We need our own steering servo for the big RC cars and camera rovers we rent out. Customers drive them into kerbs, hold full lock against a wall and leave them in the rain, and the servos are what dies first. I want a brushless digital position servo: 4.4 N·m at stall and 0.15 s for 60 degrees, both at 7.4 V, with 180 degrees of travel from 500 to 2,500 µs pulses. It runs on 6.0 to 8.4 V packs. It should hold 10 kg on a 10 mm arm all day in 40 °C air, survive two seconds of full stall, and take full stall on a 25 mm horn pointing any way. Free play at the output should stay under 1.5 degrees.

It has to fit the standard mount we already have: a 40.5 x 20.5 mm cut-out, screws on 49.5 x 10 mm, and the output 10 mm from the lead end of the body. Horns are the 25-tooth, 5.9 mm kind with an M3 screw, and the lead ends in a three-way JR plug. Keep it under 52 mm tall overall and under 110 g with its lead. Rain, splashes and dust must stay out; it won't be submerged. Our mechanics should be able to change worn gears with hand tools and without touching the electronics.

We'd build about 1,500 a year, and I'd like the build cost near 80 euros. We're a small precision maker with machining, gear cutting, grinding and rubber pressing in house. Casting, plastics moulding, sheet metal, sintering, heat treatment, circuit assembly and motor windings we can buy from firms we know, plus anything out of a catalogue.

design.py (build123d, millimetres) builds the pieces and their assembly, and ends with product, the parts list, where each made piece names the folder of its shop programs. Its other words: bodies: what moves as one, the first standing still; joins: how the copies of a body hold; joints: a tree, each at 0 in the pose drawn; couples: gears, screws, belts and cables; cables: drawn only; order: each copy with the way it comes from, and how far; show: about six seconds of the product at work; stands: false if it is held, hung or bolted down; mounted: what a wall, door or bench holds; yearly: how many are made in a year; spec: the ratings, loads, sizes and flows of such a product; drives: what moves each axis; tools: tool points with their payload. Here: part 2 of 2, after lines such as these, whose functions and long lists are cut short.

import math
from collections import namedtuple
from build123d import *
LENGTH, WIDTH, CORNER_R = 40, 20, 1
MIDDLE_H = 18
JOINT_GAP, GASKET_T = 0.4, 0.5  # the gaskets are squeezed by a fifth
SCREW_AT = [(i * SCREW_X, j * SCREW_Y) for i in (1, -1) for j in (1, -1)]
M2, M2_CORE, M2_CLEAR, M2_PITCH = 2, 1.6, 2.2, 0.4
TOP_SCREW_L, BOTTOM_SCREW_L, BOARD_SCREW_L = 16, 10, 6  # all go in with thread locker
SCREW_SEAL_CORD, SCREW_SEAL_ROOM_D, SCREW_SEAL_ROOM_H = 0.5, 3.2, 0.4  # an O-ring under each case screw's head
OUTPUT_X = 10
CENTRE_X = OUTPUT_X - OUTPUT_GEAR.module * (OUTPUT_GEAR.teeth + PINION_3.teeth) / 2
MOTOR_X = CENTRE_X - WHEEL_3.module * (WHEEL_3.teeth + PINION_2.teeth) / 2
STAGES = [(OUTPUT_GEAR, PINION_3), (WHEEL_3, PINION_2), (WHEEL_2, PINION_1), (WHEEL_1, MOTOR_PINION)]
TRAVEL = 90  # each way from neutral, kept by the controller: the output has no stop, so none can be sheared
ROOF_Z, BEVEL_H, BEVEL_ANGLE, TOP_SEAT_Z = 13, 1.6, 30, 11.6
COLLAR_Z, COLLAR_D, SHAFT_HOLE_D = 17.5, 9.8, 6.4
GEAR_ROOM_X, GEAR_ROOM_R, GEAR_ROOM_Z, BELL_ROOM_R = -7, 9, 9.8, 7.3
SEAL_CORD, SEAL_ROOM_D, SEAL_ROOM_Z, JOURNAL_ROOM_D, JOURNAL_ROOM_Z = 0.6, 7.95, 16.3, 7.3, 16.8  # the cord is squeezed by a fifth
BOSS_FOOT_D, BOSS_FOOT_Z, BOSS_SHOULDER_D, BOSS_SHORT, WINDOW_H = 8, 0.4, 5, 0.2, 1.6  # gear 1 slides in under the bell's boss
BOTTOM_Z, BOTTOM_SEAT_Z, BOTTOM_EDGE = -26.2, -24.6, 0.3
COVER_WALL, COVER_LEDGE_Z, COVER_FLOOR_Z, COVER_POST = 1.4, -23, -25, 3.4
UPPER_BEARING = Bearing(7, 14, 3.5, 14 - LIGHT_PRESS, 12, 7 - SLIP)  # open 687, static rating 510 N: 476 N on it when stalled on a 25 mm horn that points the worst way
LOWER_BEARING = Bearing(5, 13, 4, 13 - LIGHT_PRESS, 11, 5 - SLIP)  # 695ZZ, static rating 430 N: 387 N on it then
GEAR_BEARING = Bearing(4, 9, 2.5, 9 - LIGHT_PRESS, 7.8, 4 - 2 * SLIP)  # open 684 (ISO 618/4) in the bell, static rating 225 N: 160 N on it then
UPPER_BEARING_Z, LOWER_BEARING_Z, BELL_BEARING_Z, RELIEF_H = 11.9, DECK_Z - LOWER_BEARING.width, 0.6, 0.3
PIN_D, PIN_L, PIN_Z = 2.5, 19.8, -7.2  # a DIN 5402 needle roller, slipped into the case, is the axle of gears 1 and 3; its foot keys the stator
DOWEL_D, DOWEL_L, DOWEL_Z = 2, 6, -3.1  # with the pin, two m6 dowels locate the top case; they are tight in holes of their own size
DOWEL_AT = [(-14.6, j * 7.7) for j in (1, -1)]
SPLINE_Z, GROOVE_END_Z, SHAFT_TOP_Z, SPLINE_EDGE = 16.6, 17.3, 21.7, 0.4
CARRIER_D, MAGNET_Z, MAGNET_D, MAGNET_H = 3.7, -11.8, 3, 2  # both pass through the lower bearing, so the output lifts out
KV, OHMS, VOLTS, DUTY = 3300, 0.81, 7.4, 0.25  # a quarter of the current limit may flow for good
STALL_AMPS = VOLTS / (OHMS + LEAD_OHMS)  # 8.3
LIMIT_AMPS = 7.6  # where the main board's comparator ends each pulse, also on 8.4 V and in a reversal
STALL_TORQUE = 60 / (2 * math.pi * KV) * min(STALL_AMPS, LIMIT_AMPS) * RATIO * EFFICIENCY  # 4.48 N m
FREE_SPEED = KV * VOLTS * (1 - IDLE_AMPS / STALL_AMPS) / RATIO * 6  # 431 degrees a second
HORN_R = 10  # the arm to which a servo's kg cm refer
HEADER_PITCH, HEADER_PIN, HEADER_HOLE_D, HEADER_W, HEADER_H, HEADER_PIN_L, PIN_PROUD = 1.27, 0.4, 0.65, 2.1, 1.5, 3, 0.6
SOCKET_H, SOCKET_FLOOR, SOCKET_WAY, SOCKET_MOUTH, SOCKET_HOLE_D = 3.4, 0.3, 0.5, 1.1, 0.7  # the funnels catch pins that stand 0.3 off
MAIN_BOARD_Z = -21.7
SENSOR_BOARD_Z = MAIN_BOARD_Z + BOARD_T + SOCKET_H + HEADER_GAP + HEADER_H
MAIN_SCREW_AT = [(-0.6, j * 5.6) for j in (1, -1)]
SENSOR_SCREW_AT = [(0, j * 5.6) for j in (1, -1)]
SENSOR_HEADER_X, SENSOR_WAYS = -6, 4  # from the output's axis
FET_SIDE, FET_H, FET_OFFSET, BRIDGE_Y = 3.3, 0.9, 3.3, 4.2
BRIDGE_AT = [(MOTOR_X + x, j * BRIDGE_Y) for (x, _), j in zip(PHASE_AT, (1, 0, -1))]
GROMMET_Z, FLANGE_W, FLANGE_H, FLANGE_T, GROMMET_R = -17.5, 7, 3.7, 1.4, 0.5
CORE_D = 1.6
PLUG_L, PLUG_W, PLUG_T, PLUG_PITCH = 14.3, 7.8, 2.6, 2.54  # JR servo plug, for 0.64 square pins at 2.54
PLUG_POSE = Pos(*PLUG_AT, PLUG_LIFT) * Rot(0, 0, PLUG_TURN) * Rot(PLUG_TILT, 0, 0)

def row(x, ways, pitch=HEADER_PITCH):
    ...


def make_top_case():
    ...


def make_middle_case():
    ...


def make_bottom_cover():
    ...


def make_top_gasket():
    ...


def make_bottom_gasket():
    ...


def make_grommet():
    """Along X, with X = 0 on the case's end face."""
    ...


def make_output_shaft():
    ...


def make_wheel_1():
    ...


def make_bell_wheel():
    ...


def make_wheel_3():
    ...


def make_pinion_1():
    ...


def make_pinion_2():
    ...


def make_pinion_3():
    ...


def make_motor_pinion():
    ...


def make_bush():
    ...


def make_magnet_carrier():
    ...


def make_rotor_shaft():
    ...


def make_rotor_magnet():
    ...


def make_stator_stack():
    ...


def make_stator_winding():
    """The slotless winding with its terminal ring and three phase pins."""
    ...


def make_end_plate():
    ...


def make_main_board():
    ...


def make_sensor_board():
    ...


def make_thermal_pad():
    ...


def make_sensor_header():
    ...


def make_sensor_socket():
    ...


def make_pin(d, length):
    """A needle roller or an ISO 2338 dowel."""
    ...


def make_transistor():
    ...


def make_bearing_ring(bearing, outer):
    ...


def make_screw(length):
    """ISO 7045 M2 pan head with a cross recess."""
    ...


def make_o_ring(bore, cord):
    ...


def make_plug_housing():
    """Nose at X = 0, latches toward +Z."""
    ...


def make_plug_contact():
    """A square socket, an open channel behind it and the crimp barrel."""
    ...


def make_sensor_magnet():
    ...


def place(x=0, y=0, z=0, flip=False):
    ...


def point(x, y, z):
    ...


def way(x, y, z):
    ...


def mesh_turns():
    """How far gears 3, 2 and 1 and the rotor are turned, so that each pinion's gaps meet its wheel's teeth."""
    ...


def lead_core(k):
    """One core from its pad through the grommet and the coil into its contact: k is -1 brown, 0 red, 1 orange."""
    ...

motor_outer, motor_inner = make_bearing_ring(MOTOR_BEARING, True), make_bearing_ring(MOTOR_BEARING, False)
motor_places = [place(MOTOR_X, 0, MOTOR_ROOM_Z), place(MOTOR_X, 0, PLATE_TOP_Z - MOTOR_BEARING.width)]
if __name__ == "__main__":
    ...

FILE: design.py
    gear_3, gear_2, gear_1, rotor = (place(x) * Rot(0, 0, turn) for x, turn in zip((CENTRE_X, MOTOR_X, CENTRE_X, MOTOR_X), mesh_turns()))
    top_screw, bottom_screw, board_screw = make_screw(TOP_SCREW_L), make_screw(BOTTOM_SCREW_L), make_screw(BOARD_SCREW_L)
    bush, screw_seal, transistor, contact = make_bush(), make_o_ring(M2, SCREW_SEAL_CORD), make_transistor(), make_plug_contact()
    dowel, squeeze = make_pin(DOWEL_D, DOWEL_L), (GASKET_T - JOINT_GAP) / 2
    assembly = Compound(children=[
        place() * make_middle_case(),  # Middle case-1
        place() * make_top_case(),  # Top case-1
        place() * make_bottom_cover(),  # Bottom cover-1
        place(z=-squeeze) * make_top_gasket(),  # Top gasket-1
        place(z=-MIDDLE_H - JOINT_GAP - squeeze) * make_bottom_gasket(),  # Bottom gasket-1
        *[place(x, y, TOP_SEAT_Z) * top_screw for x, y in SCREW_AT],  # Top screw
        *[place(x, y, BOTTOM_SEAT_Z, True) * bottom_screw for x, y in SCREW_AT],  # Bottom screw
        *[place(x, y, z) * screw_seal for z in (TOP_SEAT_Z - SCREW_SEAL_ROOM_H / 2, BOTTOM_SEAT_Z + SCREW_SEAL_ROOM_H / 2) for x, y in SCREW_AT],  # Screw seal
        place(OUTPUT_X) * make_output_shaft(),  # Output shaft-1
        place(OUTPUT_X) * make_magnet_carrier(),  # Magnet carrier-1
        place(OUTPUT_X, 0, MAGNET_Z) * make_sensor_magnet(),  # Sensor magnet-1
        place(OUTPUT_X, 0, SEAL_ROOM_Z - SEAL_CORD / 2) * make_o_ring(UPPER_BEARING.bore, SEAL_CORD),  # Shaft seal-1
        place(OUTPUT_X, 0, UPPER_BEARING_Z) * make_bearing_ring(UPPER_BEARING, True),  # Upper bearing outer ring-1
        place(OUTPUT_X, 0, UPPER_BEARING_Z) * make_bearing_ring(UPPER_BEARING, False),  # Upper bearing inner ring-1
        place(OUTPUT_X, 0, LOWER_BEARING_Z) * make_bearing_ring(LOWER_BEARING, True),  # Lower bearing outer ring-1
        place(OUTPUT_X, 0, LOWER_BEARING_Z) * make_bearing_ring(LOWER_BEARING, False),  # Lower bearing inner ring-1
        place(MOTOR_X, 0, BELL_BEARING_Z) * make_bearing_ring(GEAR_BEARING, True),  # Gear bearing outer ring-1
        place(MOTOR_X, 0, BELL_BEARING_Z) * make_bearing_ring(GEAR_BEARING, False),  # Gear bearing inner ring-1
        place(CENTRE_X, 0, PIN_Z) * make_pin(PIN_D, PIN_L),  # Centre pin-1
        *[place(x, y, DOWEL_Z) * dowel for x, y in DOWEL_AT],  # Dowel
        gear_3 * make_wheel_3(),  # Third wheel-1
        gear_3 * make_pinion_3(),  # Third pinion-1
        gear_2 * make_bell_wheel(),  # Bell wheel-1
        gear_2 * make_pinion_2(),  # Second pinion-1
        gear_1 * make_wheel_1(),  # First wheel-1
        gear_1 * make_pinion_1(),  # First pinion-1
        *[place(x, 0, GEAR_ROOM_Z) * bush for x in (CENTRE_X, MOTOR_X)],  # Bush
        rotor * make_motor_pinion(),  # Motor pinion-1
        rotor * make_rotor_shaft(),  # Rotor shaft-1
        place(MOTOR_X) * make_rotor_magnet(),  # Rotor magnet-1
        place(MOTOR_X) * make_stator_stack(),  # Stator stack-1
        place(MOTOR_X) * make_stator_winding(),  # Stator winding-1
        *[at * motor_outer for at in motor_places],  # Motor bearing outer ring
        *[at * motor_inner for at in motor_places],  # Motor bearing inner ring
        place(MOTOR_X) * make_end_plate(),  # Motor end plate-1
        place(OUTPUT_X, 0, SENSOR_BOARD_Z) * make_sensor_board(),  # Sensor board-1
        place(OUTPUT_X + SENSOR_HEADER_X) * make_sensor_header(),  # Sensor header-1
        place(OUTPUT_X + SENSOR_HEADER_X) * make_sensor_socket(),  # Sensor socket-1
        place(z=MAIN_BOARD_Z) * make_main_board(),  # Main board-1
        *[place(x + FET_OFFSET, y, MAIN_BOARD_Z, True) * transistor for x, y in BRIDGE_AT],  # High-side transistor
        *[place(x - FET_OFFSET, y, MAIN_BOARD_Z, True) * transistor for x, y in BRIDGE_AT],  # Low-side transistor
        *[place(OUTPUT_X + x, y, SENSOR_BOARD_Z, True) * board_screw for x, y in SENSOR_SCREW_AT],  # Board screw
        *[place(x, y, MAIN_BOARD_Z, True) * board_screw for x, y in MAIN_SCREW_AT],  # Board screw
        place(z=COVER_FLOOR_Z) * make_thermal_pad(),  # Thermal pad-1
        place(LENGTH / 2, 0, GROMMET_Z) * make_grommet(),  # Grommet-1
        PLUG_POSE * make_plug_housing(),  # Plug housing-1
        *[PLUG_POSE * Pos(x, y) * contact for x, y in row(0, 3, PLUG_PITCH)],  # Plug contact
    ])


def copies(name, count):
    return [f"{name}-{k + 1}" for k in range(count)]


def made(name, material, finish):
    return {name: {"folder": name.lower().replace(" ", "_"), "material": material, "finish": finish}}


def bought(name, what, finish, material, grams):
    return {name: {"bought": what, "finish": finish, "material": material, "grams": grams}}


def put(names, direction=None, travel=None):
    names = [names] if isinstance(names, str) else names
    return {"put": names, "from": direction, "travel": travel} if direction else {"put": names}


def rings(kind, k):
    return [f"{kind} bearing outer ring-{k}", f"{kind} bearing inner ring-{k}"]


def hinge(name, x, **more):
    return {"name": name, "type": "hinge", "on": "case", "moves": name, "at": point(x, 0, 0), "axis": ABOVE, **more}


ABOVE, BELOW = way(0, 0, 1), way(0, 0, -1)
ALUMINIUM, ANODISED = "aluminium 6061-T6", "#c6c6c3 anodised aluminium"
GEAR_STEEL = "case-hardening steel 16MnCr5"
WATTS = math.floor(VOLTS * LIMIT_AMPS * DUTY)
STATOR = f"frameless brushless motor stator 17 x 12 with key notch, three-phase, 4 poles, {KV} rpm/V, {OHMS} ohm, {VOLTS} V {WATTS} W continuous ({STALL_AMPS:.1f} A at stall)"
PLUG = "JR servo plug, 3 ways at 2.54, with gilt crimp contacts"

product = {
    "name": "Brushless digital servo, 45 kg cm",
    "yearly": 1500,
    "pieces": {
        **made("Top case", ALUMINIUM, ANODISED),
        **made("Middle case", ALUMINIUM, ANODISED),
        **made("Bottom cover", ALUMINIUM, ANODISED),
        **made("Motor end plate", ALUMINIUM, ANODISED),
        **made("Top gasket", "rubber NBR", "black rubber"),
        **made("Bottom gasket", "rubber NBR", "black rubber"),
        **made("Grommet", "silicone", "black rubber"),
        **made("Thermal pad", "silicone", "#8fb4d8 rubber"),  # a soft grade, filled with ceramic to carry heat
        **made("Output shaft", GEAR_STEEL, "steel"),
        **made("Third wheel", GEAR_STEEL, "steel"),
        **made("Third pinion", GEAR_STEEL, "steel"),
        **made("Bell wheel", GEAR_STEEL, "steel"),
        **made("Second pinion", GEAR_STEEL, "steel"),
        **made("First wheel", GEAR_STEEL, "steel"),
        **made("First pinion", GEAR_STEEL, "steel"),
        **made("Motor pinion", GEAR_STEEL, "steel"),
        **made("Rotor shaft", "stainless steel 420", "stainless steel"),
        **made("Bush", "phosphor bronze", "bronze"),
        **made("Magnet carrier", "brass C360", "brass"),
        **made("Main board", "FR4", "green"),
        **made("Sensor board", "FR4", "green"),
        "Top screw": {"bought": f"ISO7045 M2x{TOP_SCREW_L}", "finish": "blackened steel"},
        "Bottom screw": {"bought": f"ISO7045 M2x{BOTTOM_SCREW_L}", "finish": "blackened steel"},
        "Board screw": {"bought": f"ISO7045 M2x{BOARD_SCREW_L}", "finish": "zinc steel"},
        "Shaft seal": {"bought": f"ORING {UPPER_BEARING.bore}x{SEAL_CORD}", "material": "rubber NBR", "finish": "black rubber"},
        "Screw seal": {"bought": f"ORING {M2}x{SCREW_SEAL_CORD}", "material": "rubber NBR", "finish": "black rubber"},
        "Dowel": {"bought": f"ISO2338 {DOWEL_D}x{DOWEL_L}", "finish": "steel"},
        **bought("Centre pin", f"needle roller DIN 5402 {PIN_D} x {PIN_L}, hardened and ground", "steel", "bearing steel 100Cr6", 0.76),
        **bought("Upper bearing outer ring", "ball bearing 687 open 7x14x3.5", "steel", "bearing steel 100Cr6", 1.4),
        **bought("Upper bearing inner ring", "ball bearing 687 open 7x14x3.5", "steel", "bearing steel 100Cr6", 0.6),
        **bought("Lower bearing outer ring", "ball bearing 695ZZ 5x13x4", "steel", "bearing steel 100Cr6", 1.75),
        **bought("Lower bearing inner ring", "ball bearing 695ZZ 5x13x4", "steel", "bearing steel 100Cr6", 0.6),
        **bought("Gear bearing outer ring", "ball bearing 684 open 4x9x2.5", "steel", "bearing steel 100Cr6", 0.45),
        **bought("Gear bearing inner ring", "ball bearing 684 open 4x9x2.5", "steel", "bearing steel 100Cr6", 0.17),
        **bought("Motor bearing outer ring", "ball bearing 691X 1.5x5x2", "steel", "bearing steel 100Cr6", 0.14),
        **bought("Motor bearing inner ring", "ball bearing 691X 1.5x5x2", "steel", "bearing steel 100Cr6", 0.05),
        **bought("Stator stack", STATOR, "dark grey steel", "electrical steel M270-35A", 8.8),
        **bought("Stator winding", STATOR, "copper", "copper", 4),
        **bought("Rotor magnet", "frameless brushless motor rotor, 4-pole NdFeB N42SH ring 9 x 3 x 11.6", "nickel", "NdFeB", 4.9),
        **bought("Sensor magnet", f"diametral NdFeB encoder magnet {MAGNET_D}x{MAGNET_H}", "nickel", "NdFeB", 0.11),
        **bought("High-side transistor", "P-channel MOSFET CSD25402Q3A, 20 V 15 A", "black plastic", "epoxy", 0.03),
        **bought("Low-side transistor", "N-channel MOSFET CSD17577Q3A, 30 V 19 A", "black plastic", "epoxy", 0.03),
        **bought("Sensor header", f"pin header 1x4, 1.27 pitch, body {HEADER_H} high, pins {HEADER_PIN_L} long", "black plastic", "brass", 0.05),
        **bought("Sensor socket", f"socket strip 1x4, 1.27 pitch, {SOCKET_H} high", "black plastic", "PBT-GF30", 0.1),
        **bought("Plug housing", PLUG, "black plastic", "PA6", 0.2),
        **bought("Plug contact", PLUG, "gold", "phosphor bronze", 0.08),
    },
    "bodies": {
        "case": ["Middle case-1"],
        "output": ["Output shaft-1", "Magnet carrier-1", "Sensor magnet-1", "Upper bearing inner ring-1", "Lower bearing inner ring-1"],
        "gear 3": ["Third wheel-1", "Third pinion-1"],
        "gear 2": ["Bell wheel-1", "Second pinion-1", "Gear bearing outer ring-1"],
        "gear 1": ["First wheel-1", "First pinion-1"],
        "rotor": ["Rotor shaft-1", "Rotor magnet-1", "Motor pinion-1", *copies("Motor bearing inner ring", 2)],
    },
    "joins": [  # the bearings' inner rings are slip fits against shoulders, so gears 2 and 3 and the output lift out once the top case is off; the centre pin slips out after them and frees gear 1
        *[[a, b, "press"] for a, b in (
            ("Third pinion-1", "Third wheel-1"), ("Second pinion-1", "Bell wheel-1"), ("First pinion-1", "First wheel-1"),
            ("Bush-1", "Top case-1"), ("Bush-2", "Top case-1"), ("Dowel-1", "Middle case-1"), ("Dowel-2", "Middle case-1"),
            ("Upper bearing outer ring-1", "Top case-1"), ("Lower bearing outer ring-1", "Middle case-1"), ("Gear bearing outer ring-1", "Bell wheel-1"))],
        # Hardening moves the toothed holes by more than their grip, so each pinion is pressed home with anaerobic retaining compound (Loctite 648)
        *[[a, b, "glue"] for a, b in (
            ("Third pinion-1", "Third wheel-1"), ("Second pinion-1", "Bell wheel-1"), ("First pinion-1", "First wheel-1"),
            ("Stator stack-1", "Middle case-1"), ("Rotor magnet-1", "Rotor shaft-1"), ("Motor pinion-1", "Rotor shaft-1"),
            ("Magnet carrier-1", "Output shaft-1"), ("Sensor magnet-1", "Magnet carrier-1"),
            ("Motor bearing outer ring-1", "Middle case-1"), ("Motor bearing outer ring-2", "Motor end plate-1"),
            ("Thermal pad-1", "Bottom cover-1"))],  # the pad is self-adhesive
        *[[a, "Main board-1", "solder"] for a in ("Sensor socket-1", "Stator winding-1", *copies("High-side transistor", 3), *copies("Low-side transistor", 3))],
        ["Sensor header-1", "Sensor board-1", "solder"],
    ],
    "joints": [hinge("output", OUTPUT_X, range=[-TRAVEL, TRAVEL]), hinge("gear 3", CENTRE_X), hinge("gear 2", MOTOR_X), hinge("gear 1", CENTRE_X), hinge("rotor", MOTOR_X)],
    "couples": [
        {"follows": follows, "drive": drive, "ratio": -wheel.teeth / pinion.teeth, "between": between}
        for (wheel, pinion), (follows, drive, between) in zip(STAGES, (
            ("gear 3", "output", ["Third pinion-1", "Output shaft-1"]), ("gear 2", "gear 3", ["Second pinion-1", "Third wheel-1"]),
            ("gear 1", "gear 2", ["First pinion-1", "Bell wheel-1"]), ("rotor", "gear 1", ["Motor pinion-1", "First wheel-1"])))
    ],
    # The peak is the torque at the current limit. Winding and plug bear it for seconds; from shunt and thermistor the controller then cuts back to the rated one.
    "drives": [{"joint": "output", "by": ["Stator stack-1", "Rotor magnet-1"], "rated": round(STALL_TORQUE * DUTY, 1), "peak": math.floor(10 * STALL_TORQUE) / 10, "speed": round(FREE_SPEED), "brake": False}],
    "tools": [{"on": "Output shaft-1", "at": point(OUTPUT_X, HORN_R, (COLLAR_Z + SHAFT_TOP_Z) / 2), "payload_kg": 10}],  # what it holds for good on the user's horn
    # Supply: 6.0 to 8.4 V from the user's battery, 7.6 A at most, by the red and brown cores (22 AWG) to J1 of the main board, then by fuse F1 and shunt R2.
    # 3.3 V, 30 mA: regulator U2 on the main board, for the controller, the current monitor, the Hall latches and the sensor board.
    # Command: 500 to 2500 us pulses by the orange core to a timer input of the controller U1.
    # Motor: three half bridges Q1 to Q6 with gate drivers U3 to U5, by the stator's three pins in J2. Hall latches U7 to U9 stand on the main board.
    # Protection: U6 amplifies the shunt's voltage for U1 and trips its timer's break input at the limit; U1 also reads thermistor R7 and the battery's voltage.
    # Output angle: I2C by the sensor header in socket J3. No brake and no stop button: the user cuts the supply.
    # The three cores are one flat lead, soldered into J1 and crimped into the contacts; each is drawn by itself
    "cables": [{"d": CORE_D, "finish": colour, "through": lead_core(k)} for k, colour in ((-1, "#7a4038 plastic"), (0, "#ee2a30 plastic"), (1, "#f59a4a plastic"))],
    "order": [
        {"group": "gear 1", "steps": [put("First wheel-1"), put("First pinion-1", ABOVE, 5)]},
        {"group": "gear 2", "steps": [put("Bell wheel-1"), put("Second pinion-1", ABOVE, 5), put(rings("Gear", 1), BELOW, 7)]},
        {"group": "gear 3", "steps": [put("Third wheel-1"), put("Third pinion-1", BELOW, 5)]},
        {"group": "output", "steps": [put("Output shaft-1"), put("Magnet carrier-1", BELOW, 8), put("Sensor magnet-1", BELOW, 4)]},
        {"group": "top", "steps": [put("Top case-1"), put("Shaft seal-1", BELOW, 18), put(rings("Upper", 1), BELOW, 18), put(copies("Bush", 2), BELOW, 18)]},
        {"group": "rotor", "steps": [put("Rotor shaft-1"), put("Rotor magnet-1", ABOVE, 20), put(rings("Motor", 1), ABOVE, 7), put("Motor pinion-1", ABOVE, 4)]},
        {"group": "end plate", "steps": [put("Motor end plate-1"), put(rings("Motor", 2), ABOVE, 4)]},
        {"group": "sensor", "steps": [put("Sensor board-1"), put("Sensor header-1", BELOW, 4)]},
        {"group": "board", "steps": [put("Main board-1"), put(copies("High-side transistor", 3) + copies("Low-side transistor", 3), BELOW, 3), put("Sensor socket-1", ABOVE, 4)]},
        {"group": "cover", "steps": [put("Bottom cover-1"), put("Thermal pad-1", ABOVE, 8)]},
        # Upright: the gear side is built and closed.
        put("Middle case-1"),
        put(rings("Lower", 1), ABOVE, 10),
        put(copies("Dowel", 2), ABOVE, 8),
        {"put": ["@gear 1"], "path": [[v * far for v in way(*move)] for move, far in (((1, 0, 0), BOSS_FOOT_D / 2), ((0, 0, 1), 8))]},
        put("Centre pin-1", ABOVE, 12),
        put("@gear 2", ABOVE, 15),
        put("@output", ABOVE, 26),
        put("@gear 3", ABOVE, 22),
        put("Top gasket-1", ABOVE, 22),  # teeth, pin, journal and the open bearings are greased first
        put("@top", ABOVE, 22),
        put(copies("Screw seal", 4), ABOVE, 10),
        put(copies("Top screw", 4), ABOVE, 22),
        # Turned over once: motor and boards lie in their seats until they are screwed down.
        put(["Stator stack-1", "Stator winding-1"], BELOW, 20),  # the centre pin's foot is waxed first, so the stator's glue doesn't hold it
        put("@rotor", BELOW, 28),
        put("@end plate", BELOW, 10),
        put("@sensor", BELOW, 18),
        put(["Board screw-1", "Board screw-2"], BELOW, 22),
        put("Grommet-1", BELOW, 8),  # the lead is already through it and soldered to the main board
        put("@board", BELOW, 5),
        put(["Board screw-3", "Board screw-4"], BELOW, 8),
        put("Bottom gasket-1", BELOW, 10),
        put("@cover", BELOW, 10),
        put(copies("Screw seal", 8)[4:], BELOW, 4),
        put(copies("Bottom screw", 4), BELOW, 14),
        put(["Plug housing-1", *copies("Plug contact", 3)], [0, 0, 1], 10),  # the contacts are crimped on, then latched into the housing
    ],
    "show": [{"move": {"output": angle}, "seconds": seconds} for angle, seconds in ((TRAVEL, 1.2), (-TRAVEL, 2), (TRAVEL / 2, 1.5), (-TRAVEL / 6, 0.8), (0, 0.5))],
    "stands": False,
    "mounted": ["Top case-1"],
    "spec": {
        "grams": 93,
        "volts": VOLTS,
        "watts": WATTS,
        "loads": [  # stall, and its push on the spline from a 25 mm horn
            {"joint": "output", "newton_metres": 4.4}, {"on": "Output shaft-1", "newtons": 176, "way": way(0, 1, 0), "at": point(OUTPUT_X, 0, (COLLAR_Z + SHAFT_TOP_Z) / 2)}],
    },
}
